Hello,

We rent out warehouse equipment, mostly for seasonal peaks. We want our own mobile robot that drives under a rack, lifts it, carries it and sets it down. It will move from site to site, get knocked, and be run by people who have had it for a week. We need 200 a year.

A loaded rack weighs up to 1,000 kg. Its centre of mass lies up to 500 mm above the robot's top and 40 mm off the robot's middle. The legs stand 1,100 mm apart. The robot lifts under two cross beams, 60 mm wide and 1,050 mm between centres, whose undersides are 300 mm above the floor. The rack must come at least 20 mm clear within 6 seconds. There is a printed code under the middle of each rack and more codes on the floor; the robot reads both.

Floors are dry, with steps of up to 5 mm at the joints. We want 25 mm of ground clearance, a length under 1,400 mm, and no more than 320 kg for our tail lifts. In fenced lanes with interlocked gates it should do 1.7 m/s empty and 1.3 m/s loaded. Elsewhere it works among people, to ISO 3691-4. With the rack up, its sides must show no gap that lets a finger into the works.

It should work seven hours on a charge, then dock by itself at our 48 V posts. Their two sprung contacts sit 118 and 152 mm above the floor, and meet the robot's rear 185 mm to the right of its middle. Any wheel must be changeable on site within half an hour, with hand tools.

The builder is a sheet-metal and machining shop with two fitters for this job. It will not pay more than €5,000 for a tool for any one part. We aim at €16,000 a robot, built.

Regards

# The design

**What stands on the floor, and what goes up**

I allow 290 kg for the robot, so 1,290 kg, or 12.7 kN, stands on its wheels when loaded. With about 70 kg of moving deck, the lift raises 1,070 kg, or 10.5 kN. The lowered deck is 270 mm high and passes 30 mm under the beams. A 60 mm stroke takes it to 330 mm. The deck is 1,160 mm long, 25 mm past the beams' outer edges at each end. Over its bumpers the robot is 950 mm wide, with 75 mm to spare at each leg.

**Grip on a floor that isn't flat**

Two drive wheels at mid-length let the robot turn on the spot, and four castors steady it. On a rigid frame, a hollow would take the load off the drive wheels.

The hard case is a 5 mm step under the front castors. They carry 28% of the weight, 3.6 kN, and a 100 mm wheel needs 0.48 of that as push: 1.7 kN. Spring-loaded drive wheels can't give it. Their springs may press no harder than the empty robot weighs, 2.8 kN, which at a grip of 0.5 gives 1.4 kN.

So the wheels sit on three rockers. Each side rocker joins a drive wheel to a rear castor, and a cross rocker joins the front castors. The frame then rests on three points, and grip grows with the load. With the side pivots 170 mm behind the drive wheels, these carry 47% of the weight, 3.0 kN each, and can push with 3.0 kN.

The side pivots are also the rear tipping line. With the load 40 mm aft and 500 mm up, 9.81 kN × 130 mm = 1.28 kN m holds the front down. A 1.2 m/s² stop in reverse asks 1,000 kg × 1.2 × 0.74 m = 0.89 kN m. Pivots at 230 mm would be steadier, but would cut the drive wheels' share to 34%.

The rocker beams are 20 mm S355 plate, laser-cut and welded to turned bosses. Each turns on a hardened 25 mm pin in two bronze bushes, at about 3 MPa. Polyurethane buffers end the travel at 3 degrees.

**Wheel drives**

A 3.2 N m, 3,000 rpm servo with a 15:1 corner reducer gives 3.2 × 15 × 0.9 = 43 N m, and 1.9 m/s on a 180 mm wheel. The peak of 129 N m pushes with 2 × 129 / 0.09 = 2.9 kN, well over the step's 1.7 kN. A loaded stop takes 1,290 × 1.2 × 0.09 / 2 = 70 N m a wheel. The bought reducer is rated for 150 N m, and its output bearings for 6 kN. The motor lies lengthwise, which leaves the middle free. The polyurethane tyre is cast onto a turned aluminium hub and keyed by two grooves and twelve blind holes.

**Lifting round an open centre**

The rack's code lies over the robot's middle, and a floor code stays in view there while the robot turns on the spot, so the lift must leave the middle open. A scissor lift fills it. Scissor arms 500 mm long that start from a 70 mm rise would also need 10.5 kN / tan 8° = 75 kN of thrust. Three motorised screws keep the centre open, but need two more servos, drives and brakes, and must be kept in step. The price aim decides for one motor.

A 400 W servo turns a 140-tooth ring gear round a hollow hub, and this turns three 25 × 5 ball screws on a 350 mm circle. The lift gives 1.27 N m × 17.5 × 0.72 × 2π / 0.005 = 20 kN, against 10.5 kN. At 12 mm/s a stroke takes 5 s. A load 40 mm off centre puts 5.0 kN on the worst screw, which stands in a pair of angular-contact bearings.

Three hardened posts take the side loads. Their bushes float radially in the carrier, so they guide without binding when a post leans. The seats for screws, posts and hub in the 35 mm base are sunk to one level and bored in one set-up. The base is aluminium, about 13 kg; steel would add some 25 kg and use up most of the margin to 320 kg.

**The deck and the gap under it**

A plain 12 mm plate would sag 3.5 mm at the beams and weigh about 47 kg more than skin, ribs and edges, which breaks the mass limit. So a 3 mm skin lies on twelve 8 mm ribs. They run out from a central tube to a folded skirt that ties their tips. All of it is laser-cut S355 except the tube, which is sawn, and the S235 rim.

At the upper hard stop the skirt's lower edge stands 15 mm above the fixed band round the body. A loose 1.5 mm drop skirt closes that slot. It rests on the tray until the deck has risen 24 mm, then hangs from it, and at the top laps the band by 16 mm and the deck's skirt by 17 mm.

**A frame and shell without large tools**

At 200 a year and €5,000 a tool, die castings and pressed shells are out. The frame is laser-cut plate on an 8 mm floor, with tabs that locate each piece for welding. The covers are folded or rolled 2 mm aluminium. The rear floor is closed under the fuses. Only the tyre and the stop buttons' cups need moulds, both small.

**Speed among people**

A pair of certified safety scanners would take a large share of €16,000. I use two ordinary lidars and rest no safety rating on them. Among people, the bought safety controller holds the robot to 0.3 m/s and relies on safety edges at both ends. Only while the gates report shut does it allow 1.9 m/s empty and 1.5 m/s loaded. A stop from full speed takes 1.9² / (2 × 1.2) = 1.5 m.

**Energy and cables**

The 48 V, 40 Ah pack lies across the rear. It gives 160 A for 10 s, and I estimate 145 A with both wheels at their peak. Dock contacts stay dead until the robot has docked. Motor leads follow each rocker toward its pivot before they cross to the frame, which keeps their flexing small. Nothing electric rides on the deck.

**Building and mending it**

The rockers and the lift are built on the bench, so both fitters can work at once, and are lowered onto dowels in the floor. The rest of the electrics, the tray, deck and covers follow. Each of the shell's four covers comes off by its own two screws. A castor comes off downward by four screws. A drive wheel comes off its flange by six, once the side cover is off.

**Check against the brief**

- Payload: 20 kN of lift against 10.5 kN, met by calculation for the lift. The deck's strength isn't shown yet: I estimate about 3 mm of sag and 200 MPa at the deck skirt's slots, where S355 yields at 355 MPa. The corners under the ribs' roots may be stressed higher, so their stress and fatigue life must be worked out before release, and the first deck must be proof-loaded.
- Lift: about 27 mm clear in 5 s, met.
- Size: 1,234 × 950 × 270 mm, met.
- Ground clearance: 28.6 mm under the guide posts' screw heads, met. A drive motor would come down to 27 mm where its rocker meets the buffer, and lower as that gives, but a 5 mm step tilts the rocker by only 0.6 degrees.
- Mass: met. The pieces add up to about 289 kg.
- Speed: 1.9 and 1.5 m/s, met by calculation.
- Steps and load position: met by calculation, with loaded bends held to 0.5 m/s². With the load 40 mm forward, a step asks about 2.1 kN of push, and the drive wheels still grip with about 2.5 kN. A load 100 mm forward and 100 mm aside nearly lifts a rear castor when the robot stops in such a bend.
- Codes: both cameras have a clear view; reading is to be tested.
- Side gaps: 5 and 2.5 mm beside the drop skirt, and 6.4 mm at the slots it hangs in, all under the 12 mm of the IEC 60529 test finger, met. Reach from beneath, through the floor's openings, is to be tested.
- ISO 3691-4: not met yet, and to be assessed. The lowering deck closes to 11 mm above the band, 6 mm above the scanner guards and 5 mm in the notches where its ribs cross the band, which remains a pinch point: ISO 13854 asks 25 mm for fingers. At 0.3 m/s a stop takes 38 mm, more than the safety edge's depth of 17 mm, so the force on a person must be measured. A lifted rack's legs also run 75 mm outside the edges. Certified safety scanners must replace the lidars, stop the robot before it touches anyone, and hold the deck still while anyone is within reach of it. Room for them has to be worked out, and whether a rack's legs hide a person from them is to be tested.
- Seven hours: 1,920 Wh allows 274 W on average; to be tested.
- Docking: contact positions met; docking to be tested.
- Wheel change in half an hour: to be tested. A drive wheel leaves through the floor, so the robot must first be jacked up by about 160 mm. Each site gets a toe jack that fits into the 30 mm under the floor, and four stands 190 mm high, which leave 10 mm over the wheel. Set under the outriggers, they must carry the frame before anyone reaches under it.
- Price and tool limit: not costed. Quotes for the parts and both moulds, and the hours of building, must settle them before release. The single lift motor and the cut and folded metal serve them; the certified scanners take back what the ordinary lidars saved.
- 200 a year: not shown. The two fitters' time must be taken on the first robots.
- Knocks and new users: open. The rocker pivots and scanner brackets have to be worked out for a knock, and people with a week's practice must try the robot.

The model that follows still lacks the certified scanners, and they hold up its release, as do the deck's strength and the costing.

design.py (build123d, millimetres) builds the pieces and their assembly, and ends with product, the parts list, where each made piece names the folder of its shop programs. Its other words: bodies: what moves as one, the first standing still; joins: how the copies of a body hold; joints: a tree, each at 0 in the pose drawn; holds_by: the pair that keeps a setting, or hand, or load; stops: copies that meet at the end of a range; couples: gears, screws, belts and cables; followers: pushed along until they touch; rolls: how it runs on the floor; cables: drawn only; order: each copy with the way it comes from, and how far; show: about six seconds of the product at work; along: threaded on before the wire is fixed; carries: the load of its use; yearly: how many are made in a year; spec: the ratings, loads, sizes and flows of such a product; drives: what moves each axis; tools: tool points with their payload; unit: two parts of one bought reducer or screw. Part 1 of 4:

FILE: design.py
"""Under-ride lifting robot, 1000 kg: two drive wheels and four casters on three rockers, and a deck on three ball screws.
It faces -y, and its left side is +x. Heights (names in _Z) count from the ground, with the deck lowered."""
import functools
import math

from build123d import *


# ---- Shell, band and deck
SHELL_W, SHELL_L, SHELL_R, SKIN = 916, 1200, 75, 2
SHELL_Z, LEDGE_Z, LEDGE_T, LEDGE_R = 34, 200, 5, 4
SEAM_Y, SEAM_GAP = 370, 1  # the end covers meet the side covers where the bumpers end
BAND_W, BAND_L, BAND_CORNER, BAND_Z = 796, 1064, 40, 256
DECK_W, DECK_L, DECK_R, DECK_Z, DECK_EDGE, DECK_T, DECK_HOLE = 876, 1160, 50, 270, 15, 3, 260
LINER_BORE, LINER_STEP = 180, 15  # the step inside the deck's opening: its bore, and its depth below the top
BUMPER_OUT, BUMPER_H, BUMPER_Z = 17, 19, 44.5
LIGHT_X, LIGHT_Y, LIGHT_Z, LIGHT_H = 316, 450, 116, 12
STOP_X, STOP_Y, STOP_Z, CUP_W, CUP_H = 297, 445, 155, 54, 31
FRONT_WINDOWS = [(131, 72), (79, 68)]  # height and width of each camera window
WINDOW_H = 38
COVER_SCREW_X, COVER_SCREW_Z = 265, 94
STRIP_L, STRIP_W, STRIP_T = 160, 30, 1
END_STRIPS, SIDE_STRIP = [(-96, -562), (96, -562)], (429, -200)
SCANNER, SCANNER_D, GUARD_Z, GUARD_T = (410, -544), 50, 237, 12
BEZEL_W, BEZEL_FRONT, BEZEL_R = 60, 31, 8
SOCKET = (-305, 130)
BUTTONS = [(y, 130) for y in (-40, 0, 40)]  # power, reset and brake release on the right side
RESCUE_SOCKET, BREAKER, BREAKER_FACE = (-85, 130), (276, 148), (50, 30)  # 24 V inlet and main switch on the right side
DOCK, DOCK_W, DOCK_H = (185, 135), 150, 70  # charging contacts at the rear
SIDE_SCREW_Y = 240  # lower fixing of the side covers
EDGE_BREAK = 0.3  # on the cut edges that a hand meets
SIDE, END = SHELL_W / 2, SHELL_L / 2

# ---- Fixings of the shell
SPACER, COVER_HOLE, CUT_PLAY = 45, 5.5, 0.4  # M4 screws have room for the scatter of the welded frame
RAIL_T, RAIL_H, RAIL_SHORT, RAIL_SCREWS_X, RAIL_SCREWS_Y = 3, 14, 8, (75, 345), (400, 495)
EDGE_LEAD_X, RAIL_LEAD_D = -152, 7
LENS_IN, LENS_PROUD, LENS_EAR, LED_T, LED_H = 10, 0.5, 14, 1.5, 10
CUP_DEPTH, CUP_WALL, CUP_DRAFT, BUTTON_HOLE, STOP_TRAVEL = 17, 1.5, 1, 22.3, 4  # 22.3: panel hole of IEC 60947-5-1
TRAY_X, TRAY_Y, PACKING_W = 380, 514, 22
SILL_IN = TRAY_X - 8
COVER_IN, COVER_TOP = SILL_IN + PACKING_W + 1, LEDGE_Z - LEDGE_T - 0.5  # nothing lies on a cover, so each comes off by its own two screws
LIP_IN, LIP_T, LIP_H, SCANNER_ROOM = SKIN + 0.3, 3, 10, 3
SILL_SCREWS = [(TRAY_X, y) for y in (-310, -105, 105, 310)]
TAB_SCREWS = [(s * x, -TRAY_Y) for s in (-1, 1) for x in (200, 234)]
LEDGE_SCREWS = [(s * TRAY_X, -430) for s in (-1, 1)]
GUARD_PITCH = 26
HATCH_Y, HATCH_W, HATCH_L = 372, 412, 264
HATCH_SCREWS = [(s * 218, y) for s in (-1, 1) for y in (-90, 90)]

# ---- Frame
FLOOR_Z, FLOOR_T, FLOOR_GAP = 30, 8, 1
FRAME_Z = FLOOR_Z + FLOOR_T
WEB_X, WEB_T, WEB_Z, WALL_T = 215, 6, 165, 4
WEB_IN, WEB_OUT = WEB_X - WEB_T / 2, WEB_X + WEB_T / 2
SILL_X, SILL_L, END_Y, END_W = SIDE - SKIN - SPACER, 732, END - SKIN - SPACER, 570
BULKHEAD_Y, OUTRIGGER_Y, OUTRIGGER_Z = (-388, 238), (-335, 335), 150
TAB, TAB_PLAY, TAB_Z = 40, 0.2, 90
GUSSET_T, GUSSET_TAB, GUSSET_TABS, GUSSET_Z = 8, 20, (240, 385), 78
NECK_W, NECK_Z = 32, 60  # where outriggers and gussets pass under a side rocker
WEB_TABS, BULKHEAD_TABS, OUTRIGGER_TAB = (-500, 150, 520), (-110, 110), 365

# ---- Wheels and rockers
TRACK, WHEEL_D, WHEEL_W, RIM_D = 704, 180, 50, 164
FRONT_CASTER, CASTER_W = (353, -460), 90
REAR_CASTER, CASTER_Z, CASTER_D, CASTER_TRAIL, CASTER_HOLE = (314, 460), 125, 100, 25, 186
CASTER_PLATE, CASTER_PITCH, CASTER_T = (135, 110), (105, 80), 8  # the usual top plate of heavy casters
AXLE_Z = WHEEL_D / 2
BEAM_X, BEAM_T, PAD_T, ROCK = REAR_CASTER[0], 20, 8, 3
PIVOT_Y = 170  # it puts 47% of the weight on the drive wheels, and is the frame's rear tipping line
WHEEL_WELL = (222, 403, -284, 96)  # it runs forward under the motor, and outward so that the wheel can be drawn off its flange
PIN_D, BUSH_D, BOSS_D, BLOCK_GAP, BUSH_FLANGE, END_PLAY = 25, 32, 46, 70, 3, 0.2
BUSH_GRIP, KEEPER_PLAY = 0.07, 0.25  # pressed in, a bush closes by about its grip, and is bored that much larger
BOSS_L = BLOCK_GAP - 2 * (BUSH_FLANGE + END_PLAY)
BLOCK_T = 18  # faced on both sides from plate of BEAM_T, so that the end play doesn't hang on the plate
BLOCK_FOOT, KEEPER_T, KEEPER_DROP, KEEPER_PITCH, PIN_FLAT = 22, 4, 19, 30, 8.5
SIDE_PITCH, CROSS_PITCH = 74, 134  # of the blocks' bolts: a knock on a front caster twists the cross pivot hardest
BLOCK_OUT = BLOCK_GAP / 2 + BLOCK_T
BUFFER_D, BUFFER_H, FRONT_ARM, REAR_ARM, CROSS_ARM = 30, 12, 57, 125, 137  # the arms of a side rocker's two buffers, and of the cross rocker's
BLOCK_DOWEL_DEPTH = 14
WHEEL_WEB, WHEEL_PILOT, WHEEL_PCD = (15, 27), 25, 44
GROOVES, GROOVE_W, GROOVE_DEPTH, ANCHORS, ANCHOR_D, ANCHOR_DEPTH = (6, 39), 5, 2, 12, 8, 5  # key the tyre to its hub
ENCODER_PITCH = 48
# Servo motors: flange, length, spigot, bolt circle, bolt, shaft, shaft length
DRIVE_MOTOR, LIFT_MOTOR = (80, 175, 70, 90, 6, 19, 35), (60, 133, 50, 70, 5, 14, 30)
# Corner reducers: tail, nose, width, depth, spigot, spigot length, bolt square, bolt, output journal, input sleeve
DRIVE_REDUCER, LIFT_REDUCER = (50, 95, 92, 80, 70, 10, 70, 8, 40, 30), (32, 62, 64, 64, 44, 4, 48, 5, 28, 22)
DRIVE_RATIO, LIFT_RATIO = 15, 30
MOTOR_KEYS = {19: (6, 2.5), 14: (5, 2)}  # DIN 6885 by shaft: width, height above the shaft

# ---- Lift
STROKE, OVERRUN, LEAD = 60, 2, 5
MODULE, RING_TEETH, PINION_TEETH, MOTOR_TEETH, BACKLASH = 2, 140, 35, 60, 0.1
SCREW_R, MOTOR_R = MODULE * (RING_TEETH + PINION_TEETH) / 2, MODULE * (RING_TEETH + MOTOR_TEETH) / 2
SCREW_ANGLES, POST_ANGLES, MOTOR_ANGLE = (74, 194, 314), (106, 226, 346), 270
BASE_T, BASE_SEAT, SEAT_ROOM = 35, 15, 2  # so deep that the rated load leans no screw by more than 0.1 at its nut; all seats are sunk to one level
BASE_Z, BASE_TOP = FRAME_Z + BASE_SEAT, FRAME_Z + BASE_T
BEARING, BEARING_Z = (20, 47, 14), BASE_Z + 3  # 7204: bore, outside, width
RING_BEARING, RETAINER_T, RETAINER_PCD = (100, 125, 13), 3, 138  # 61820
HOUSING_D, HOUSING_SPIGOT, HOUSING_BORE, HOUSING_PCD, CAP_T = 72, 50, 41, 60, 4
HOUSING_Z, CAP_GAP = BEARING_Z + 2 * BEARING[2], 0.3  # the cap clamps the outer rings, clear of the housing
GEAR_Z, GEAR_W, PINION_W, SHAFT_D, TOOTH_LEAD_IN = 96, 20, 22, BEARING[0], 1
PINION_Z = GEAR_Z - (PINION_W - GEAR_W) / 2
KEY_W, KEY_L, KEY_SEAT, KEYWAY = 6, 16, 6.5, 12.8  # DIN 6885 on a 20 shaft
SCREW_D, SCREW_Z0, SCREW_Z1 = 25, 46, 248
NUT_D, NUT_FLANGE, NUT_FLANGE_T, NUT_L, NUT_PCD = 40, 62, 10, 51, 51  # DIN 69051 nut, 25 x 5
CARRIER_Z, CARRIER_T, CARRIER_R, CARRIER_HOLE = 138, 20, 35, 190
CARRIER_SEAT = 19  # what is left of the plate where it is spot-faced from below for nuts and bushes
SEAT_Z = CARRIER_Z + CARRIER_T - CARRIER_SEAT
NUT_BORE = NUT_D + 0.3  # each nut finds its screw before it is bolted tight
GUIDE_L, GUIDE_FLANGE, POST_FOOT, POST_SPIGOT, POST_CAP_T, STOP_CAP_T = 35, 5, 36, 20, 5, 8
# Each guide bush slides by two flats in a radial slot: the three hold the carrier against side loads and turning, and none binds when the posts lean or the base warms
GUIDE_FLANGE_D, GUIDE_SLOT_W, GUIDE_SLOT_R, GUIDE_FLOAT, GUIDE_PLAY = 42, 30, 8, 0.5, 0.05
GUIDE_SLOT = (BUSH_D + 2 * GUIDE_FLOAT, GUIDE_SLOT_W, GUIDE_SLOT_R)
CIRCLIP_GROOVE, CIRCLIP_SLOT, CIRCLIP_T = 30.3, 1.6, 1.5  # DIN 471 for a shaft of 32
POST_SHOULDER_Z, POST_Z = SEAT_Z - GUIDE_FLANGE - OVERRUN, SEAT_Z + GUIDE_L + STROKE + OVERRUN
HUB_SPIGOT, HUB_BORE, HUB_WAIST, HUB_FLANGE_T, HUB_PCD, HUB_TOP_PCD, HUB_CABLE_Z, HUB_CABLE_D = 84, 72, 105, 8, 118, 86, 78, 25
HUB_Z, CAMERA_PLATE_T, CODE_PITCH, CODE_CABLE, GROMMET_HOLE = GEAR_Z + RING_BEARING[2], 4, 42, (8, -28), 8
BRIDGE_Z, BRIDGE_T, BRIDGE_W, BRIDGE_FOOT = 128, 5, 150, 108
BRIDGE_DOWELS = [(-94, 0), (94, 0)]
BRIDGE_SCREWS = [(x, y) for x, _ in BRIDGE_DOWELS for y in (-20, 20)]
BASE_BOLTS = [(s * x, y) for s in (-1, 1) for x, y in ((120, 146), (175, -128), (100, -258))]
BASE_DOWELS, DECK_DOWELS, DOWEL_D = [(-170, 62), (170, 62)], [(-112, 0), (112, 0)], 8
FLAG_Y = SCREW_R * math.sin(math.radians(SCREW_ANGLES[0])) + CARRIER_R
FLAG_Z, FLAG_FACE, FLAG_T, FLAG_PITCH, FLAG_SET = 104, 16, 2, 16, 2
SWITCH_PITCH, SWITCH_T, SWITCH_SEAT, SWITCH_GAP, SWITCH_LEAD = 32, 12, 7, 4, 3  # its screws' heads are sunk 2 below the sensing face
FLAG_OUT = round(BULKHEAD_Y[1] - WEB_T / 2 - SWITCH_T - SWITCH_GAP - FLAG_Y)
SWITCH_Z = (FLAG_Z - FLAG_FACE + SWITCH_LEAD, FLAG_Z + STROKE - SWITCH_LEAD)  # a switch is on once an edge of the flag has passed its middle
WASHER = (8.4, 24, 2)  # ISO 7093
WELL_D, WELL_T, WELL_FLANGE_T, WELL_PCD, WINDOW_T = 280, 10, 10, 225, 3  # precision tube 280 x 10
WELL_Z = CARRIER_Z + CARRIER_T + WELL_FLANGE_T
FLANGE_BORE, EYE_PCD = 148, 176  # with the liner out, four eye bolts DIN 580 M10 (45 across, 230 kg each) sling the deck or the whole robot
LINER_T, LINER_R, LINER_HOLE, LINER_PCD, LINER_PLAY = 1.5, 4, 130, 162, 1.5
RIB_T, RIB_H, RIB_TIP, RIM_T = 8, 58, 38, 6
SKIRT_T, SKIRT_IN, SKIRT_Z = 3, 11, 209  # it clears the tray's screws under load
SHORT_RIB, SLANT_RIB, MID_RIB, LONG_RIB = (244, (0, 180)), (301, (30, 150, 210, 330)), (378, (90, 270)), (482.3, (54, 126, 234, 306))  # length to the skirt, directions
NOSE_L, NOSE_H = 78, DECK_EDGE - DECK_T  # a long rib runs on, over the band, to the rim
# The drop skirt telescopes between skirt and band. It stands on the tray until the deck has risen by DROP; at the upper hard stop it laps the band by 16 and the skirt by 17
DROP_T, DROP_IN, DROP_Z, DROP_H, DROP, DROP_SPARE = 1.5, 7, LEDGE_Z + SKIN, 48, 24, 5
HANGER_D, HANGER_L, HANGER_SLOT, HANGER_X, HANGER_Y, HANGER_Z = 6, 5, 6.4, 320, 440, 242  # it hangs by four sleeves in slots near the skirt's corners, where that beam carries least

# ---- Electrics
BAY_Y, BATTERY_W, BATTERY_L, BATTERY_H, BATTERY_SHEET, BATTERY_PLAY = 353, 400, 170, 148, 2, 1.5
STRAP_X, STRAP_Y, STRAP_W, FOAM_T, FOAM_GAP = 120, 99, 40, 6, 4  # the foam is squeezed by a third
DRIVE_Z, DRIVE_Y, DRIVE_PITCH = 90, (-255, 155), (130, 50)
CONTROLLER, CASE_L, CASE_W, CASE_H, CASE_FLOOR, LID_T = (-76, -332), 170, 92, 30, 5, 2
CASE_PITCH, LID_PITCH = (182, 64), (162, 72)
BOARD_T, BOARD_LIFT, BOARD_CORNER = 1.6, 8, 5
MAIN_BOARD, MAIN_BOARD_PITCH, PLUG_ROW, PLUG_PITCH = (150, 80), (138, 68), 32, 16
MODULE_AT, MODULE_H, HEAT_PAD = (42, -5), 13, (45, 28, 3)  # the computer module, and the pad that leads its heat to the lid
JACK_AT, JACK_PEG_PITCH, JACK_PEG_D = (56, -32.75), 11.43, 3.45  # the pegs of an upright RJ45 socket
PLUG_BAY_W, PLUG_BAY_Y, PLUG_BAY_Z = 132, 21, 15  # lid and walls stand back from both rows of sockets
POWER_AT, POWER_BOARD, POWER_BOARD_PITCH = (-134, 96), (156, 92), (144, 80)  # on the rear end plate, so that all fuses lie behind the rear cover
POWER_INLETS, POWER_FUSES, FUSE_PITCH = [(8, -28), (28, 31)], [(x, -7) for x in (-60, -28, 48)], 30  # studs for MIDI fuses, ISO 8820-5 SF30
INLET_HOLE, FUSE_HOLE = 8.4, 5.3
HOOD_T, HOOD_ROOM, HOOD_SPACER, HOOD_Z = 2, 1, 25, 178  # the power cover's roof lies over the cable way, so that all its cables leave into the frame
HOOD_DEPTH = BOARD_LIFT + BOARD_T + HOOD_SPACER
BUS_LAMP, PIPE_D, PIPE_L = (28, -1), 3, 25  # a light pipe shows the lamp of the live bus through the cover
REAR_VENT, VENT_SLOT, VENT_PITCH = (0, 171), (16, 3), 8  # over the rear camera, away from the 48 V
FUSE_BLOCK, FUSE_BLOCK_PITCH = (98, 74), 78
BREAKER_PITCH, BREAKER_SPACER = (92, 40), 30
BRAKE_RESISTOR, BRAKE_RESISTOR_PITCH = (170, 160), (35, 37)  # aluminium-housed, 100 W size; each sill is a heat sink for one
DIN_RAIL, DIN_L, DIN_PITCH = (100, -330), 152, 140
TERMINALS, TERMINAL_PITCH = (104, 484), 112
CONTACTORS, CONTACTOR_PITCH = [(x, 474) for x in (8, -36, -80)], 52  # drives, dock, charging socket
RELAYS, RELAY_PITCH = {"Precharge relay": (-124, 488), "Shorting relay": (158, -252)}, 40
PRECHARGE, PRECHARGE_HOLES = (-176, 484), [(-9.15, -9.9), (9.15, 9.9)]  # aluminium-housed resistor, 25 W size
CAMERA_PITCH, SCANNER_Z, SCANNER_PITCH = 92, 174, 36
BRACKET_X, BRACKET_Y, BRACKET_W, BRACKET_SCREWS = 378, -569, 28, (316, 346)
BRACKET_DOWELS, SMALL_DOWEL_D = [(x, BRACKET_Y + 9) for x in (301, 361)], 5
SPEAKER, SPEAKER_PITCH = (-170, 160), 62
DOCK_T, DOCK_SPACER, DOCK_PITCH = 14, 30, (130, 50)
BAR_L, BAR_W, BAR_T, BAR_SUNK, BAR_AT, BAR_PITCH = 106, 16, 8, 7.5, 17, 86
LUG_ROOM = (64, 13, 4)  # for a ring lug DIN 46234 5-6 and the bend of its cable

# ---- Fasteners. Every screw goes in with medium thread locker
PITCH = {3: 0.5, 4: 0.7, 5: 0.8, 6: 1, 8: 1.25, 10: 1.5, 20: 1, 22: 1}  # M20 and M22 are fine threads
CLEAR = {3: 3.4, 4: 4.5, 5: 5.5, 6: 6.6, 8: 9, 10: 11}
CAP_HEADS = {3: (5.5, 2.5), 4: (7, 3), 5: (8.5, 4), 6: (10, 5), 8: (13, 6), 10: (16, 8)}  # ISO 4762: head, key
BUTTON_HEADS = {3: (5.7, 2), 4: (7.6, 2.5), 5: (9.5, 3), 8: (14, 5)}  # ISO 7380
CLINCH_HOLE, CLINCH_H = 5.4, 2
UP, DOWN, CUT = (0, 0, 1), (0, 0, -1), Mode.SUBTRACT


# ======== Drawing aids
def at(origin, z=UP, x=None):
    return Location(Plane(origin=origin, x_dir=x, z_dir=z))


def polar(r, angle):
    return r * math.cos(math.radians(angle)), r * math.sin(math.radians(angle))


def circle_of(pcd, count, start=45):
    return [polar(pcd / 2, start + 360 * k / count) for k in range(count)]


def grid(w, h, centre=(0, 0)):
    """Four points on a rectangle, or two where a side is 0."""
    return sorted({(centre[0] + a * w / 2, centre[1] + b * h / 2) for a in (-1, 1) for b in (-1, 1)})


def mirrored(half):
    """The right half of an outline, closed by its mirror image."""
    return [*half, *[(-c[0], *c[1:]) for c in reversed(half)]]


def shape(corners, mode=Mode.ADD):
    """A polygon in the open sketch; a corner (x, y, r) is rounded."""
    points, runs = [Vector(*c[:2]) for c in corners], []
    for k, (corner, p) in enumerate(zip(corners, points)):
        a, b = (points[k - 1] - p).normalized(), (points[(k + 1) % len(points)] - p).normalized()
        r, half = corner[2] if len(corner) > 2 else 0, math.radians(a.get_angle(b)) / 2
        runs.append([p + a * (r / math.tan(half)), p + (a + b).normalized() * (r / math.sin(half) - r), p + b * (r / math.tan(half))] if r else [p])
    edges = []
    for run, following in zip(runs, runs[1:] + runs[:1]):
        if len(run) > 1:
            edges.append(Edge.make_three_point_arc(*run))
        if (run[-1] - following[0]).length > 1e-6:
            edges.append(Edge.make_line(run[-1], following[0]))
    add(Face(Wire(edges)), mode=mode)


def bent(path, t, r):
    """The section of a strip of thickness t, bent to inside radius r; path is its right-hand face."""
    points = [Vector(*p) for p in path]
    lefts = [Vector(a.Y - b.Y, b.X - a.X).normalized() for a, b in zip(points, points[1:])]
    near, far = [], []
    for p, a, b in zip(points, lefts[:1] + lefts, lefts + lefts[-1:]):
        q, turn = p + (a + b) * (t / (1 + a.dot(b))), round(a.cross(b).Z, 6)
        near.append((p.X, p.Y, r + t * (turn > 0) if turn else 0))
        far.append((q.X, q.Y, r + t * (turn < 0) if turn else 0))
    return near + far[::-1]


def holes(spots, d, mode=CUT):
    with Locations(*spots):
        Circle(d / 2, mode=mode)


def window(x0, x1, y0, y1, r=0, mode=CUT):
    shape([(x0, y0, r), (x1, y0, r), (x1, y1, r), (x0, y1, r)], mode)


def slots(spots, w, h, r=0, mode=CUT):
    for x, y in spots:
        window(x - w / 2, x + w / 2, y - h / 2, y + h / 2, r, mode)


def block(x0, x1, y0, y1, z0, z1, mode=Mode.ADD):
    with Locations((min(x0, x1), min(y0, y1), min(z0, z1))):
        Box(abs(x1 - x0), abs(y1 - y0), abs(z1 - z0), align=Align.MIN, mode=mode)


def rods(spots, way, d, length, mode=Mode.ADD):
    with Locations(*[at(p, way) for p in spots]):
        Cylinder(d / 2, length, align=(Align.CENTER, Align.CENTER, Align.MIN), mode=mode)


def level(spots, z):
    return [(x, y, z) for x, y in spots]


def drilled(spots, way, d, depth):
    """Blind holes that end in the drill's point."""
    rods(spots, way, d, depth, CUT)
    with Locations(*[at(p, way) * Pos(0, 0, depth) for p in spots]):
        Cone(d / 2, 0, d / 2 / math.tan(math.radians(59)), align=(Align.CENTER, Align.CENTER, Align.MIN), mode=CUT)


def tapped(spots, way, m, depth):
    """Blind threads: the core hole goes three pitches deeper."""
    rods(spots, way, m, depth, CUT)
    drilled(spots, way, m - PITCH[m], depth + 3 * PITCH[m])


def chamfered(profile):
    """The corners (r, z) of a turned profile; a corner (r, z, c) is chamfered by c."""
    out = []
    for k, corner in enumerate(profile):
        p = Vector(*corner[:2])
        ends = [p + (Vector(*n[:2]) - p).normalized() * corner[2] for n in (profile[k - 1], profile[(k + 1) % len(profile)])] if len(corner) > 2 else [p]
        out += [(round(e.X, 4), round(e.Y, 4)) for e in ends]
    return out


def section(profile):
    """The half section of a turned piece, to revolve about z."""
    with BuildSketch(Plane.XZ) as half:
        shape(chamfered(profile))
    return half.sketch


def bored(spots, d, z0, z1, lead=0.5):
    """Fitting bores right through from z0 to z1, with a lead-in at the top."""
    rods(level(spots, z0), UP, d, z1 - z0, CUT)
    with Locations(*level(spots, z1 - lead)):
        Cone(d / 2, d / 2 + lead, lead, align=(Align.CENTER, Align.CENTER, Align.MIN), mode=CUT)


def cut_edges(part, t):
    """The edges of a sheet's outline and openings, on both faces. Round holes, which heads and bezels cover, are left out."""
    sides = {}
    for face in part.faces():
        for edge in face.edges():
            if not edge.is_closed and abs(edge.length - t) > 0.01:
                sides.setdefault(edge, []).append(face.normal_at(edge @ 0.5))
    return [edge for edge, (a, b) in sides.items() if a.dot(b) < 0.5]


def gear_face(teeth):
    """Involute teeth, 20 degrees, with a tooth on +x."""
    pitch = MODULE * teeth / 2
    base, root, tip = pitch * math.cos(math.radians(20)), pitch - 1.25 * MODULE, pitch + MODULE
    involute = lambda r: math.degrees(math.tan(a := math.acos(min(base / r, 1))) - a)
    half = lambda r: 90 / teeth - math.degrees(BACKLASH / 2 / pitch) + involute(pitch) - involute(r)
    foot = root + 0.3 * MODULE
    radii, edges = (foot, (foot + tip) / 2, tip), []
    for k in range(teeth):
        mid, wide = 360 * k / teeth, half(foot) + math.degrees(0.15 * MODULE / root)
        rise, fall = ([polar(r, mid + s * half(r)) for r in radii] for s in (-1, 1))
        edges += [Edge.make_line(polar(root, mid - wide), rise[0]), Edge.make_three_point_arc(*rise), Edge.make_line(rise[2], fall[2]),
                  Edge.make_three_point_arc(*fall[::-1]), Edge.make_line(fall[0], polar(root, mid + wide)),
                  Edge.make_line(polar(root, mid + wide), polar(root, mid + 360 / teeth - wide))]
    return Face(Wire(edges))


SCREWS, POSTS = [polar(SCREW_R, a) for a in SCREW_ANGLES], [polar(SCREW_R, a) for a in POST_ANGLES]
GUIDES = [Rot(0, 0, a) * Pos(SCREW_R, 0) for a in POST_ANGLES]  # x outward
CASTERS = [(s * x, y) for x, y in (REAR_CASTER, FRONT_CASTER) for s in (1, -1)]
# The three pivots, z along the pin and y up: left, right, cross
PIVOTS = [*[at((s * BEAM_X, PIVOT_Y, AXLE_Z), (s, 0, 0), (0, s, 0)) for s in (1, -1)], at((0, FRONT_CASTER[1], AXLE_Z), (0, 1, 0), (-1, 0, 0))]
BLOCK_BOLTS = [[tuple((pivot * Pos(x, 0, z)).position)[:2] for x, z in grid(pitch, BLOCK_GAP + BLOCK_T)]
               for pivot, pitch in zip(PIVOTS, (SIDE_PITCH, SIDE_PITCH, CROSS_PITCH))]
BLOCK_DOWELS = [[tuple((pivot * Pos(0, 0, z)).position)[:2] for _, z in grid(0, BLOCK_GAP + BLOCK_T)] for pivot in PIVOTS]
BUFFERS = [tuple((pivot * Pos(x, 0, 0)).position)[:2] for pivot, arms in zip(PIVOTS, ((-FRONT_ARM, REAR_ARM), (-REAR_ARM, FRONT_ARM), (-CROSS_ARM, CROSS_ARM))) for x in arms]
WELL_BOLTS, EYE_BOLTS, LINER_SCREWS = circle_of(WELL_PCD, 8, 22.5), circle_of(EYE_PCD, 4), circle_of(LINER_PCD, 4, 0)


# ======== Frame: one weldment
def make_floor():
    with BuildPart() as floor:
        with BuildSketch():
            inset = SKIN + FLOOR_GAP
            RectangleRounded(SHELL_W - 2 * inset, SHELL_L - 2 * inset, SHELL_R - inset)
            holes(CASTERS, CASTER_HOLE)
            inner, outer, front, rear = WHEEL_WELL
            for s in (1, -1):
                shape([(s * inner, rear, 38), (s * outer, rear, 10), (s * outer, front, 38), (s * inner, front, 10)], CUT)
                slots([(s * (SILL_X + 22), 140 * k) for k in range(-2, 3)], 22, 120, 8)  # air inlets behind the covers
                slots([(s * WEB_X, y) for y in WEB_TABS], WEB_T + 2 * TAB_PLAY, TAB + 2 * TAB_PLAY)
                slots([(s * OUTRIGGER_TAB, y) for y in OUTRIGGER_Y], TAB + 2 * TAB_PLAY, WEB_T + 2 * TAB_PLAY)
                slots([(s * x, BULKHEAD_Y[1]) for x in GUSSET_TABS], GUSSET_TAB + 2 * TAB_PLAY, GUSSET_T + 2 * TAB_PLAY)
            slots([(140 * k - 70, -END_Y - 22) for k in range(-1, 3)], 120, 22, 8)  # at the rear the floor is closed, under the fuses and the dock
            slots([(x, y) for x in BULKHEAD_TABS for y in BULKHEAD_Y], TAB + 2 * TAB_PLAY, WEB_T + 2 * TAB_PLAY)
            holes([(0, 0)], HUB_BORE)  # for the floor camera
            holes(POSTS, POST_FOOT + 6)
            slots([(x, BAY_Y) for x in (-99, 99)], 176, 150, 20)  # closed by the battery tray
            holes([*BASE_BOLTS, *BUFFERS, *[p for bolts in BLOCK_BOLTS for p in bolts]], 8)
            holes([*BASE_DOWELS, *[p for dowels in BLOCK_DOWELS for p in dowels]], DOWEL_D - 0.02)
            holes([(s * x, s * y) for s in (1, -1) for x, y in BRACKET_DOWELS], SMALL_DOWEL_D - 0.02)
            holes(grid(2 * STRAP_X, 2 * STRAP_Y, (0, BAY_Y)), 6)
            holes([(s * x, s * BRACKET_Y) for s in (1, -1) for x in BRACKET_SCREWS], 5)
            holes([*grid(*CASE_PITCH, CONTROLLER), *grid(DIN_PITCH, 0, DIN_RAIL), *grid(TERMINAL_PITCH, 0, TERMINALS)], 5)
            holes([p for c in CONTACTORS for p in grid(0, CONTACTOR_PITCH, c)], 5)
            holes([p for relay in RELAYS.values() for p in grid(0, RELAY_PITCH, relay)], 3)
            holes([(x + PRECHARGE[0], y + PRECHARGE[1]) for x, y in PRECHARGE_HOLES], 3)
        extrude(amount=FLOOR_T)
    return floor.part


def floor_tabs(places, width=TAB):
    for x in places:
        window(x - width / 2, x + width / 2, FLOOR_Z + 1, FRAME_Z, mode=Mode.ADD)


def make_main_web():
    with BuildPart() as web:
        with BuildSketch():
            inside, notch = END_Y - WALL_T, FRONT_CASTER[1]
            shape([(-inside, FRAME_Z), (inside, FRAME_Z), (inside, WEB_Z), (notch + 16, WEB_Z, 4), (notch + 16, 74, 8),
                   (notch - 16, 74, 8), (notch - 16, WEB_Z, 4), (-inside, WEB_Z)])  # notched for the cross rocker
            floor_tabs(WEB_TABS)
            for s in (1, -1):
                window(s * inside, s * (END_Y - 1), TAB_Z - TAB / 2, TAB_Z + TAB / 2, mode=Mode.ADD)
            holes([(0, AXLE_Z + 2)], 86)  # room for the wheel encoder
            window(-535, -490, 62, 138, 20)  # a cable way; elsewhere the web shuts the wheels' dirt out from gears and 48 V
            holes([p for y in DRIVE_Y for p in grid(*DRIVE_PITCH, (y, DRIVE_Z))], 4)
            holes([(y, WEB_Z - 11) for y in (-350, -200, -50, 60, 200, 330, 470)], 7)  # for cable ties
        extrude(amount=WEB_T / 2, both=True)
    return web.part


def make_bulkhead():
    with BuildPart() as bulkhead:
        with BuildSketch():
            shape(mirrored([(WEB_IN, FRAME_Z), (WEB_IN, WEB_Z), (45, WEB_Z, 6), (30, WEB_Z + 15, 6)]))
            floor_tabs(BULKHEAD_TABS)
            slots([(-120, 100), (120, 100)], 130, 76, 20)
            holes([p for z in SWITCH_Z for p in grid(SWITCH_PITCH, 0, (0, z))], 3)
        extrude(amount=WEB_T / 2, both=True)
    return bulkhead.part


def make_outrigger():
    with BuildPart() as outrigger:
        with BuildSketch():
            sill, inner, outer = SILL_X - WALL_T, BEAM_X - NECK_W / 2, BEAM_X + NECK_W / 2
            shape([(WEB_OUT, FRAME_Z), (sill, FRAME_Z), (sill, OUTRIGGER_Z), (BEAM_X + 50, OUTRIGGER_Z, 10), (outer, 100, 20), (outer, NECK_Z, 8),
                   (inner, NECK_Z, 8), (inner, 100, 20), (BEAM_X - 50, OUTRIGGER_Z, 10), (WEB_OUT, OUTRIGGER_Z)])  # notched for the side rocker
            floor_tabs([OUTRIGGER_TAB])
            window(sill, SILL_X - 1, TAB_Z - TAB / 2, TAB_Z + TAB / 2, mode=Mode.ADD)
        extrude(amount=WEB_T / 2, both=True)
    return outrigger.part


def make_gusset():
    """Carries a side pivot's load on into the rear bulkhead, and out to the sill."""
    with BuildPart() as gusset:
        with BuildSketch():
            sill, inner, outer = SILL_X - WALL_T, BEAM_X - NECK_W / 2, BEAM_X + NECK_W / 2
            shape([(WEB_OUT, FRAME_Z), (sill, FRAME_Z), (sill, GUSSET_Z), (outer, GUSSET_Z, 5), (outer, NECK_Z, 6), (inner, NECK_Z, 6), (inner, GUSSET_Z + 12, 10),
                   (WEB_OUT + 12, OUTRIGGER_Z, 5), (WEB_OUT, OUTRIGGER_Z)])
            floor_tabs(GUSSET_TABS, GUSSET_TAB)
        extrude(amount=GUSSET_T / 2, both=True)
    return gusset.part


def make_sill():
    top = LEDGE_Z - SKIN
    with BuildPart() as sill:
        with BuildSketch(Plane.XZ):
            shape(bent([(0, FRAME_Z), (0, top), (SILL_IN - SILL_X, top)], WALL_T, WALL_T))
        extrude(amount=SILL_L / 2, both=True)
        with BuildSketch(Plane.YZ):
            slots([(y, TAB_Z) for y in OUTRIGGER_Y], WEB_T + 2 * TAB_PLAY, TAB + 2 * TAB_PLAY, mode=Mode.ADD)
            slots([(0, 120)], 220, 116, 20, Mode.ADD)
            slots([(-170, 95), (170, 95)], 80, 66, 20, Mode.ADD)
            slots(grid(2 * BREAKER[0], 0, (0, BREAKER[1])), 76, 56, 8, Mode.ADD)  # for the main switch, and cable ways to the covers
            slots([(-287, 80), (287, 80)], 66, 44, 12, Mode.ADD)
            holes(grid(2 * SIDE_SCREW_Y, 0, (0, COVER_SCREW_Z)), 4, Mode.ADD)
            holes([*grid(SPEAKER_PITCH, 0, SPEAKER), *grid(*BREAKER_PITCH, (-BREAKER[0], BREAKER[1]))], 4, Mode.ADD)
            holes([p for s in (1, -1) for p in grid(*BRAKE_RESISTOR_PITCH, (s * BRAKE_RESISTOR[0], BRAKE_RESISTOR[1]))], 4, Mode.ADD)
        extrude(amount=-WALL_T, mode=CUT)
        with BuildSketch(Plane.XY.offset(top)):  # wheel and pivot pin pass the flange as the rocker is lowered in
            slots([(SILL_IN - SILL_X, 0)], 24, WHEEL_D + 10, 5, Mode.ADD)
            slots(grid(0, 2 * PIVOT_Y, (SILL_IN - SILL_X, 0)), 24, 60, 5, Mode.ADD)
        extrude(amount=-WALL_T, mode=CUT)
        rods([(x - SILL_X, y, top) for x, y in SILL_SCREWS], DOWN, 4, WALL_T, CUT)
    return sill.part


def make_end_plate():
    top, tab_in, tab_out = LEDGE_Z - LEDGE_T, 190, 244
    with BuildPart() as plate:
        with BuildSketch(Plane.XZ):
            shape(mirrored([(END_W / 2, FRAME_Z), (END_W / 2, 122, 5), (260, 122, 5), (260, 178, 5), (tab_out + 4, 178), (tab_out, 182), (tab_in, 182), (tab_in - 4, 178)]))
            slots([(-WEB_X, TAB_Z), (WEB_X, TAB_Z)], WEB_T + 2 * TAB_PLAY, TAB + 2 * TAB_PLAY)
            slots([(-120, 80)], 100, 50, 15)
            holes([(0, z) for z, _ in FRONT_WINDOWS], 24)
            window(-180, -56, 148, LEDGE_Z, 10)  # cable ways of power board, dock and fuse block
            window(140, 204, 114, 164, 10)
            window(150, 200, 48, 100, 10)
            holes([p for z, _ in FRONT_WINDOWS for p in grid(CAMERA_PITCH, 0, (0, z))], 4)
            holes([*grid(2 * COVER_SCREW_X, 0, (0, COVER_SCREW_Z)), *grid(*DOCK_PITCH, DOCK)], 4)
            holes(grid(FUSE_BLOCK_PITCH, 0, FUSE_BLOCK), 4)
            holes(grid(*POWER_BOARD_PITCH, POWER_AT), 3)
        extrude(amount=-WALL_T)
        for x in (tab_in, -tab_out):
            with BuildSketch(Plane.YZ.offset(x)):
                shape(bent([(END_Y - TRAY_Y + 9, top), (0, top), (0, 182)], WALL_T, WALL_T))
            extrude(amount=tab_out - tab_in)
        rods([(x, y + END_Y, top) for x, y in TAB_SCREWS], DOWN, 4, WALL_T, CUT)
    return plate.part


# ======== Rockers and wheels
PAD_Z = CASTER_Z + PAD_T
BOSS = [(BUSH_D / 2, -BOSS_L / 2, 0.5), (BOSS_D / 2, -BOSS_L / 2, 1), (BOSS_D / 2, BOSS_L / 2, 1), (BUSH_D / 2, BOSS_L / 2, 0.5)]
BUSH_R, PIVOT_BORE_R = (BUSH_D + BUSH_GRIP) / 2, PIN_D / 2 + 0.03  # all bushes are greased for life
PIVOT_BUSH = [(PIVOT_BORE_R, -25, 0.5), (BUSH_R, -25, 0.8), (BUSH_R, 0), (21, 0), (21, BUSH_FLANGE), (PIVOT_BORE_R, BUSH_FLANGE, 0.5)]
PIN_R = PIN_D / 2 - 0.03
PIVOT_PIN = [(0, -BLOCK_OUT), (PIN_R, -BLOCK_OUT, 1), (PIN_R, BLOCK_OUT + 12, 1), (0, BLOCK_OUT + 12)]
WHEEL_HUB = [(WHEEL_PILOT / 2, WHEEL_WEB[0], 0.5), (RIM_D / 2 - 12, WHEEL_WEB[0]), (RIM_D / 2 - 7, WHEEL_WEB[0] - 5), (RIM_D / 2 - 7, 0, 1), (RIM_D / 2, 0),
             (RIM_D / 2, WHEEL_W), (RIM_D / 2 - 7, WHEEL_W, 1), (RIM_D / 2 - 7, WHEEL_WEB[1] + 5), (RIM_D / 2 - 12, WHEEL_WEB[1]), (WHEEL_PILOT / 2, WHEEL_WEB[1], 0.5)]
WHEEL_BOLTS = circle_of(WHEEL_PCD, 6, 0)
ANCHOR_SPOTS = circle_of(RIM_D, ANCHORS, 15)
ANCHOR_Z = sum(WHEEL_WEB) / 2


def belly(arm):
    """The height of a beam's underside that meets the buffer on this arm at the end of the rocker's travel."""
    tilt = math.radians(ROCK)
    return round(AXLE_Z - (AXLE_Z - FRAME_Z - BUFFER_H - (arm + BUFFER_D / 2) * math.sin(tilt)) / math.cos(tilt), 1)


def make_side_beam():
    tail, _, width, _, spigot, _, square, bolt = DRIVE_REDUCER[:8]
    low, high, end = AXLE_Z - width / 2 - 2, AXLE_Z + width / 2 + 2, REAR_CASTER[1] + 40
    with BuildPart() as beam:
        with BuildSketch():
            front, rear, gusset, arch = belly(FRONT_ARM), belly(REAR_ARM), BULKHEAD_Y[1], NECK_Z + 10
            shape([(-tail, low, 12), (58, low, 30), (88, front, 20), (gusset - 24, front, 10), (gusset - 12, arch, 10), (gusset + 12, arch, 10), (gusset + 24, rear, 10),
                   (PIVOT_Y + REAR_ARM + 21, rear, 10), (396, PAD_Z, 16), (end, PAD_Z), (end, PAD_Z + 16, 8), (400, PAD_Z + 32, 60), (gusset, high, 100), (-tail, high, 12)])
            holes([(PIVOT_Y, AXLE_Z)], BOSS_D + 0.3)
            holes(grid(square, square, (0, AXLE_Z)), CLEAR[bolt])
            holes([(100, 96), (300, 103)], 42)
        extrude(amount=BEAM_T / 2, both=True)
        bored([(0, AXLE_Z)], spigot + 0.02, -BEAM_T / 2, BEAM_T / 2)
    return beam.part


def make_cross_beam():
    end = FRONT_CASTER[0] + 39
    with BuildPart() as beam:
        with BuildSketch():
            shape(mirrored([(CROSS_ARM + 22, belly(CROSS_ARM), 20), (278, PAD_Z, 20), (end, PAD_Z), (end, PAD_Z + 16, 8), (285, PAD_Z + 34, 60), (70, 138, 100)]))
            holes([(0, AXLE_Z)], BOSS_D + 0.3)
            holes([(-88, 98), (88, 98), (-156, 106), (156, 106)], 44)
        extrude(amount=BEAM_T / 2, both=True)
    return beam.part


def make_caster_pad():
    with BuildPart() as pad:
        with BuildSketch():
            RectangleRounded(*CASTER_PLATE, 10)
            holes(grid(*CASTER_PITCH), 8)
        extrude(amount=PAD_T)
    return pad.part


def make_pivot_boss():
    with BuildPart() as boss:
        revolve(section(BOSS), Axis.Z)
    return boss.part


def make_pivot_bush():
    with BuildPart() as bush:
        revolve(section(PIVOT_BUSH), Axis.Z)
    return bush.part


def make_pivot_pin():
    with BuildPart() as pin:
        revolve(section(PIVOT_PIN), Axis.Z)
        block(-PIN_D, PIN_D, -PIN_D, -PIN_FLAT, BLOCK_OUT - KEEPER_PLAY, BLOCK_OUT + KEEPER_T + KEEPER_PLAY, CUT)  # the keeper's slot
    return pin.part


def pivot_block(pitch):
    foot, half = FRAME_Z - AXLE_Z, pitch / 2 + 13
    with BuildPart() as pivot:
        with BuildSketch():
            shape(mirrored([(half, foot), (half, foot + BLOCK_FOOT, 3), (24, foot + BLOCK_FOOT, 4), (24, 24, 20)]))
            holes(grid(KEEPER_PITCH, 0, (0, -KEEPER_DROP)), 5)
        extrude(amount=BLOCK_T)
        bored([(0, 0)], PIN_D, 0, BLOCK_T)
        rods([(x, foot, BLOCK_T / 2) for x, _ in grid(pitch, 0)], (0, 1, 0), CLEAR[8], BLOCK_FOOT, CUT)
        rods([(0, foot, BLOCK_T / 2)], (0, 1, 0), DOWEL_D + 0.02, BLOCK_DOWEL_DEPTH, CUT)  # the dowels of a pivot's two blocks set its direction
        drilled([(0, foot, BLOCK_T / 2)], (0, 1, 0), DOWEL_D - 0.2, BLOCK_DOWEL_DEPTH + 1)
    return pivot.part


def make_pivot_block():
    return pivot_block(SIDE_PITCH)


def make_wide_pivot_block():
    return pivot_block(CROSS_PITCH)


def make_keeper():
    with BuildPart() as keeper:
        with BuildSketch():
            window(-24, 24, -KEEPER_DROP - 9, -PIN_FLAT - KEEPER_PLAY, 3, Mode.ADD)
            holes(grid(KEEPER_PITCH, 0, (0, -KEEPER_DROP)), CLEAR[5])
        extrude(amount=KEEPER_T)
    return keeper.part


def tyre_keys(mode):
    """Two grooves hold the tyre sideways, and a ring of blind holes holds it round the rim."""
    for z in GROOVES:
        revolve(section([(RIM_D / 2 - GROOVE_DEPTH, z), (RIM_D / 2 + 1, z), (RIM_D / 2 + 1, z + GROOVE_W), (RIM_D / 2 - GROOVE_DEPTH, z + GROOVE_W)]), Axis.Z, mode=mode)
    for x, y in ANCHOR_SPOTS:
        rods([(x, y, ANCHOR_Z)], (-x, -y, 0), ANCHOR_D, ANCHOR_DEPTH, mode)


def make_wheel_hub():
    with BuildPart() as hub:
        revolve(section(WHEEL_HUB), Axis.Z)
        tyre_keys(CUT)
        rods(level(WHEEL_BOLTS, 0), UP, CLEAR[8], WHEEL_W, CUT)
    return hub.part


def make_tyre():
    crown = 0.5  # the tread's crown is the mould's draft
    with BuildPart() as tyre:
        with BuildSketch(Plane.XZ):
            shape([(RIM_D / 2, 0), (WHEEL_D / 2 - crown, 0, 2), (WHEEL_D / 2, WHEEL_W / 2), (WHEEL_D / 2 - crown, WHEEL_W, 2), (RIM_D / 2, WHEEL_W)])
        revolve(axis=Axis.Z)
        tyre_keys(Mode.ADD)
    return tyre.part


# ======== Lift. Gears and screws are greased
HOUSING_H = HOUSING_Z - CAP_GAP - BASE_Z
HOUSING = [(HOUSING_BORE / 2, -6, 0.5), (HOUSING_SPIGOT / 2 - 0.02, -6, 0.8), (HOUSING_SPIGOT / 2 - 0.02, 0), (HOUSING_D / 2, 0, 0.5), (HOUSING_D / 2, HOUSING_H, 0.5),
           (BEARING[1] / 2, HOUSING_H, 0.8), (BEARING[1] / 2, BEARING_Z - BASE_Z), (HOUSING_BORE / 2, BEARING_Z - BASE_Z)]
SLEEVE = [(SHAFT_D / 2 + 0.05, 0, 0.3), (13.5, 0, 0.3), (13.5, PINION_Z - HOUSING_Z, 0.3), (SHAFT_D / 2 + 0.05, PINION_Z - HOUSING_Z, 0.3)]
GUIDE_BUSH = [(PIN_D / 2, -GUIDE_FLANGE, 0.5), (GUIDE_FLANGE_D / 2, -GUIDE_FLANGE, 0.5), (GUIDE_FLANGE_D / 2, 0), (BUSH_D / 2, 0), (BUSH_D / 2, GUIDE_L, 0.8), (PIN_D / 2, GUIDE_L, 0.5)]
GUIDE_FLATS, CIRCLIP_Z = GUIDE_SLOT_W - GUIDE_PLAY, CARRIER_SEAT + 0.2  # end play, so that the bush can slide and lean with its post
POST_R, POST_H, POST_TAP, POST_SUNK = (PIN_D - GUIDE_PLAY) / 2, POST_Z - BASE_Z, 14, BASE_SEAT - 0.5  # the spigot ends short, so that the cap draws the foot onto its seat
GUIDE_POST = [(0, -POST_SUNK), (POST_SPIGOT / 2 - 0.015, -POST_SUNK, 0.8), (POST_SPIGOT / 2 - 0.015, 0), (POST_FOOT / 2, 0, 0.5), (POST_FOOT / 2, POST_SHOULDER_Z - BASE_Z, 0.5),
              (POST_R, POST_SHOULDER_Z - BASE_Z), (POST_R, POST_H, 1), (0, POST_H)]
HUB_SEAT, HUB_H, HUB_FLANGE_D = GEAR_Z - BASE_Z, HUB_Z - BASE_Z, HUB_PCD + 18
GEAR_HUB = [(HUB_BORE / 2, -5, 0.5), (HUB_SPIGOT / 2 - 0.02, -5, 0.8), (HUB_SPIGOT / 2 - 0.02, 0), (HUB_FLANGE_D / 2, 0, 0.5), (HUB_FLANGE_D / 2, HUB_FLANGE_T, 0.5), (HUB_WAIST / 2, HUB_FLANGE_T),
            (HUB_WAIST / 2, HUB_SEAT), (RING_BEARING[0] / 2, HUB_SEAT), (RING_BEARING[0] / 2, HUB_H, 0.8), (HUB_BORE / 2, HUB_H, 0.5)]
RING_LIP, RING_HOLE, RING_HOLES = 120, 50, circle_of(200, 8, 22.5)

RING_BORE = [(0, 0), (RING_BEARING[1] / 2 + 0.8, 0), (RING_BEARING[1] / 2, 0.8), (RING_BEARING[1] / 2, RING_BEARING[2]), (RING_LIP / 2, RING_BEARING[2]), (RING_LIP / 2, GEAR_W), (0, GEAR_W)]
GEAR_BORE = SHAFT_D + 0.02  # a pinion slips over its screw's bearing seats; the key drives it, and the locknut clamps it through bearings and sleeve
BRIDGE_SEAT, BRIDGE_DOWEL_DEPTH = LIFT_REDUCER[4] + 0.02, 15
HOUSING_ROOM, POST_ROOM, HUB_ROOM, NUT_ROOM, GUIDE_ROOM = (d + SEAT_ROOM for d in (HOUSING_D, POST_FOOT, HUB_FLANGE_D, NUT_FLANGE, GUIDE_FLANGE_D + 2 * GUIDE_FLOAT))
OPEN_SEAT = SCREWS[1]  # this one runs out through the base's right edge


def make_lift_base():
    with BuildPart() as base:
        with BuildSketch():
            shape(mirrored([(118, -276, 15), (150, -200, 40), (206, -110, 25), (206, 45, 25), (100, 212, 25)]))
            holes(BASE_BOLTS, CLEAR[8])
            holes(BASE_DOWELS, DOWEL_D + 0.05)
        extrude(amount=BASE_T)
        with BuildSketch(Plane.XY.offset(BASE_SEAT)):
            for spots, d in ((SCREWS, HOUSING_ROOM), (POSTS, POST_ROOM), ([(0, 0)], HUB_ROOM)):
                holes(spots, d, Mode.ADD)
            slots([(OPEN_SEAT[0] - HOUSING_ROOM / 2, OPEN_SEAT[1])], HOUSING_ROOM, HOUSING_ROOM, mode=Mode.ADD)
        extrude(amount=BASE_T, mode=CUT)
        bored(SCREWS, HOUSING_SPIGOT, 0, BASE_SEAT)
        bored(POSTS, POST_SPIGOT, 0, BASE_SEAT)
        bored([(0, 0)], HUB_SPIGOT, 0, BASE_SEAT)
        rods([(x + a, y + b, 0) for x, y in SCREWS for a, b in circle_of(HOUSING_PCD, 4)], UP, 5, BASE_SEAT, CUT)
        rods(level(circle_of(HUB_PCD, 4), 0), UP, 6, BASE_SEAT, CUT)
        tapped([(x, y - MOTOR_R, BASE_T) for x, y in BRIDGE_SCREWS], DOWN, 6, 14)
        dowels = [(x, y - MOTOR_R, BASE_T) for x, y in BRIDGE_DOWELS]
        rods(dowels, DOWN, DOWEL_D - 0.02, BRIDGE_DOWEL_DEPTH, CUT)
        drilled(dowels, DOWN, DOWEL_D - 0.2, BRIDGE_DOWEL_DEPTH + 1)
    return base.part


def make_bearing_housing():
    with BuildPart() as housing:
        revolve(section(HOUSING), Axis.Z)
        rods(level(circle_of(HOUSING_PCD, 4), 0), UP, CLEAR[5], HOUSING_H, CUT)
    return housing.part


def make_bearing_cap():
    with BuildPart() as cap:
        with BuildSketch():
            Circle(HOUSING_D / 2)
            holes([(0, 0)], HOUSING_BORE)
            holes(circle_of(HOUSING_PCD, 4), CLEAR[5])
        extrude(amount=CAP_T)
    return cap.part


def make_pinion_sleeve():
    with BuildPart() as sleeve:
        revolve(section(SLEEVE), Axis.Z)
    return sleeve.part


def gear_blank(teeth, width, bore):
    """Its chamfers lead the teeth into mesh."""
    tip = MODULE * (teeth + 2) / 2
    return [(bore / 2, 0), (tip, 0, TOOTH_LEAD_IN), (tip, width, TOOTH_LEAD_IN), (bore / 2, width, 0.5)]


def keyed_gear(teeth, width, bore):
    tip = MODULE * (teeth + 2) / 2
    with BuildPart() as gear:
        extrude(gear_face(teeth), width, dir=UP)
        for z, inward in ((0, 1), (width, -1)):
            revolve(section([(tip - TOOTH_LEAD_IN, z), (tip + 1, z), (tip + 1, z + inward * (TOOTH_LEAD_IN + 1))]), Axis.Z, mode=CUT)
        bored([(0, 0)], bore, 0, width)
        block(0, KEYWAY, -KEY_W / 2, KEY_W / 2, 0, width, CUT)
    return gear.part


def make_pinion():
    return keyed_gear(PINION_TEETH, PINION_W, GEAR_BORE)


def make_motor_gear():
    return keyed_gear(MOTOR_TEETH, GEAR_W, GEAR_BORE)


def make_ring_gear():
    with BuildPart() as gear:
        extrude(gear_face(RING_TEETH), GEAR_W, dir=UP)
        revolve(section(RING_BORE), Axis.Z, mode=CUT)
        rods(level(RING_HOLES, 0), UP, RING_HOLE, GEAR_W, CUT)
        rods(level(circle_of(RETAINER_PCD, 4), 0), UP, 5, GEAR_W, CUT)
    return gear.part


def make_bearing_retainer():
    with BuildPart() as retainer:
        with BuildSketch():
            Circle(RETAINER_PCD / 2 + 7)
            holes([(0, 0)], RING_LIP)
            holes(circle_of(RETAINER_PCD, 4), CLEAR[5])
        extrude(amount=RETAINER_T)
    return retainer.part


def make_gear_hub():
    with BuildPart() as hub:
        revolve(section(GEAR_HUB), Axis.Z)
        rods(level(circle_of(HUB_PCD, 4), 0), UP, CLEAR[6], HUB_FLANGE_T, CUT)
        tapped(level(circle_of(HUB_TOP_PCD, 4, 0), HUB_H), DOWN, 5, 10)
        rods([(0, 0, HUB_CABLE_Z - BASE_Z)], (0, -1, 0), HUB_CABLE_D, HUB_PCD, CUT)  # the cameras' cables leave under the ring gear
    return hub.part


def make_camera_plate():
    with BuildPart() as plate:
        with BuildSketch():
            Circle(53)
            holes(circle_of(HUB_TOP_PCD, 4, 0), CLEAR[5])
            holes(circle_of(CODE_PITCH, 4, 0), 3)
            holes([CODE_CABLE], GROMMET_HOLE)
        extrude(amount=CAMERA_PLATE_T)
    return plate.part


def make_guide_post():
    with BuildPart() as post:
        revolve(section(GUIDE_POST), Axis.Z)
        tapped([(0, 0, POST_H)], DOWN, 8, POST_TAP)
        tapped([(0, 0, GUIDE_POST[0][1])], UP, 8, POST_TAP)
    return post.part


def end_cap(t):
    with BuildPart() as cap:
        with BuildSketch():
            Circle(POST_FOOT / 2)
            holes([(0, 0)], CLEAR[8])
        extrude(amount=t)
    return cap.part


def make_post_cap():
    return end_cap(POST_CAP_T)


def make_stop_cap():
    """The upper hard stop: the three bear the lift's whole stalling force."""
    return end_cap(STOP_CAP_T)


def make_guide_bush():
    with BuildPart() as bush:
        revolve(section(GUIDE_BUSH), Axis.Z)
        with BuildSketch(Plane.XZ):  # the circlip's groove
            window(CIRCLIP_GROOVE / 2, BUSH_D, CIRCLIP_Z, CIRCLIP_Z + CIRCLIP_SLOT, mode=Mode.ADD)
        revolve(axis=Axis.Z, mode=CUT)
        for s in (1, -1):
            block(-BUSH_D, BUSH_D, s * GUIDE_FLATS / 2, s * BUSH_D, 0, GUIDE_L, CUT)
    return bush.part


def make_motor_bridge():
    """Its seat and its two dowels set the centre distance of motor gear and ring gear."""
    foot, (_, _, width, _, _, _, square, bolt) = BASE_TOP + BRIDGE_T - BRIDGE_Z, LIFT_REDUCER[:8]
    with BuildPart() as bridge:
        with BuildSketch(Plane.XZ):
            shape(bent(mirrored([(BRIDGE_FOOT, foot), (BRIDGE_W / 2, foot), (BRIDGE_W / 2, 0)]), BRIDGE_T, BRIDGE_T))
        extrude(amount=width / 2 + 4, both=True)
        bored([(0, 0)], BRIDGE_SEAT, -BRIDGE_T, 0)
        rods(level(BRIDGE_DOWELS, foot), DOWN, DOWEL_D + 0.02, BRIDGE_T, CUT)
        rods(level(grid(square, square), 0), DOWN, CLEAR[bolt], BRIDGE_T, CUT)
        rods(level(BRIDGE_SCREWS, foot), DOWN, CLEAR[6], BRIDGE_T, CUT)
    return bridge.part


def carrier_outline(margin):
    """Three-cornered: a ball nut and a guide bush stand in each corner."""
    with BuildSketch() as outline:
        Polygon(*[polar(SCREW_R, a) for a in sorted(SCREW_ANGLES + POST_ANGLES)], align=None)
        offset(amount=CARRIER_R + margin)
    return outline.sketch


def make_carrier():
    sunk = CARRIER_T - CARRIER_SEAT
    with BuildPart() as carrier:
        with BuildSketch():
            add(carrier_outline(0))
            holes([(0, 0)], CARRIER_HOLE)
            holes(WELL_BOLTS, 10)
            with Locations(*GUIDES):
                RectangleRounded(*GUIDE_SLOT, mode=CUT)
            holes(SCREWS, NUT_BORE)
            holes(DECK_DOWELS, DOWEL_D - 0.02)
            holes([(x + a, y + b) for (x, y), turn in zip(SCREWS, SCREW_ANGLES) for a, b in circle_of(NUT_PCD, 4, turn + 45)], CLEAR[6])
        extrude(amount=CARRIER_T)
        rods(level(SCREWS, 0), UP, NUT_ROOM, sunk, CUT)
        rods(level(POSTS, 0), UP, GUIDE_ROOM, sunk, CUT)
        seats = carrier.faces().filter_by(Plane.XY).group_by(Axis.Z)[1]
        chamfer([edge for seat in seats for edge in seat.inner_wires().sort_by(SortBy.LENGTH)[-1].edges()], 0.5)
        tapped([(x, FLAG_Y, CARRIER_T / 2) for x, _ in grid(FLAG_PITCH, 0)], (0, -1, 0), 4, 8)
    return carrier.part


def make_limit_flag():
    drop = FLAG_Z - CARRIER_Z - CARRIER_T / 2
    with BuildPart() as flag:
        with BuildSketch(Plane.YZ):
            shape(bent([(0, 8), (0, drop - FLAG_T), (FLAG_OUT - FLAG_T, drop - FLAG_T), (FLAG_OUT - FLAG_T, drop - FLAG_FACE)], FLAG_T, FLAG_T))
        extrude(amount=15, both=True)
        with BuildSketch(Plane.XZ):
            with Locations(*grid(FLAG_PITCH, 0)):  # slots, to set where the switches trip
                SlotCenterToCenter(2 * FLAG_SET, CLEAR[4], rotation=90)
        extrude(amount=-FLAG_T, mode=CUT)
    return flag.part


# ======== Deck: one weldment. Its skirt is a ring beam under the edge, and its ribs carry the load from there to the well
def make_deck_skin(brushed=True):
    with BuildPart() as skin:
        with BuildSketch():
            RectangleRounded(DECK_W, DECK_L, DECK_R)
            holes([(0, 0)], DECK_HOLE)
        extrude(amount=DECK_T)
        if brushed:
            fillet(skin.edges().filter_by(Plane.XY), EDGE_BREAK)
    return skin.part


def u_strip(side, end, start, t, outer_r):
    """A strip along one end and back along both sides as far as start; side and end place its outer face."""
    with BuildSketch() as strip:
        shape(bent([(-side, -start), (-side, -end), (side, -end), (side, -start)], t, outer_r - t))
    return strip.sketch


def make_deck_rim():
    with BuildPart() as rim:
        extrude(u_strip(DECK_W / 2, DECK_L / 2, 0, RIM_T, DECK_R), DECK_EDGE - DECK_T)
    return rim.part


def band_corners(inset):
    x, y, c = BAND_W / 2 - inset, BAND_L / 2 - inset, BAND_CORNER - inset * (2 - math.sqrt(2))
    return mirrored([(x - c, -y), (x, c - y), (x, y - c), (x - c, y)])


def nose_notches(inset, width, z0, z1, angles=LONG_RIB[1]):
    """Where the long ribs cross the corners of the band, or of a wall that stands this far inside it."""
    for angle in angles:
        x, y = polar(1, angle)
        reach = sum(band_corners(inset)[2]) / (abs(x) + abs(y))
        with Locations(at((reach * x, reach * y, z0), UP, (math.copysign(1, x), math.copysign(1, y), 0))):
            Box(2 * SKIRT_IN, width, z1 - z0, align=(Align.CENTER, Align.CENTER, Align.MIN), mode=CUT)


# On the inner face of the drop skirt's front half, z inward and x up
HANGERS = [at((HANGER_X, DROP_IN + DROP_T - BAND_L / 2, HANGER_Z), (0, 1, 0), UP), at((DROP_IN + DROP_T - BAND_W / 2, -HANGER_Y, HANGER_Z), (1, 0, 0), UP)]


def half_ring(inset, t):
    """The front half of a wall that stands this far inside the band."""
    corners = band_corners(inset)
    with BuildSketch() as half:
        shape(bent([(corners[-2][0], 0), *corners[-2:], *corners[:2], (corners[1][0], 0)], t, t))
    return half.sketch


def make_deck_skirt():
    height = DECK_Z - DECK_T - SKIRT_Z
    with BuildPart() as skirt:
        extrude(half_ring(SKIRT_IN, SKIRT_T), height)
        nose_notches(SKIRT_IN + SKIRT_T / 2, RIB_T + 1, height - NOSE_H, height, LONG_RIB[1][2:])
        for hanger in HANGERS:
            with BuildSketch(Plane(Pos(0, 0, (DROP_SPARE - DROP) / 2 - SKIRT_Z) * hanger)):
                SlotOverall(DROP + DROP_SPARE + HANGER_D, HANGER_SLOT)
            extrude(amount=SKIRT_IN, mode=CUT)
    return skirt.part


def make_drop_skirt():
    with BuildPart() as skirt:
        extrude(half_ring(DROP_IN, DROP_T), DROP_H)
        with Locations(*[Pos(0, 0, -DROP_Z) * hanger for hanger in HANGERS]):
            Cylinder(CLINCH_HOLE / 2, 2 * DROP_T, mode=CUT)
    return skirt.part


def deck_rib(length, nose=0):
    tip = [(length, -NOSE_H), (length + nose, -NOSE_H), (length + nose, 0)] if nose else [(length, 0)]
    with BuildPart() as rib:
        with BuildSketch():
            shape([(0, -RIB_H), (35, -RIB_H, 100), (length, -RIB_TIP), *tip, (10, 0), (0, -10)])
        extrude(amount=RIB_T / 2, both=True)
    return rib.part


def make_short_rib():
    return deck_rib(SHORT_RIB[0])


def make_slant_rib():
    return deck_rib(SLANT_RIB[0])


def make_mid_rib():
    return deck_rib(MID_RIB[0])


def make_long_rib():
    return deck_rib(LONG_RIB[0], NOSE_L)
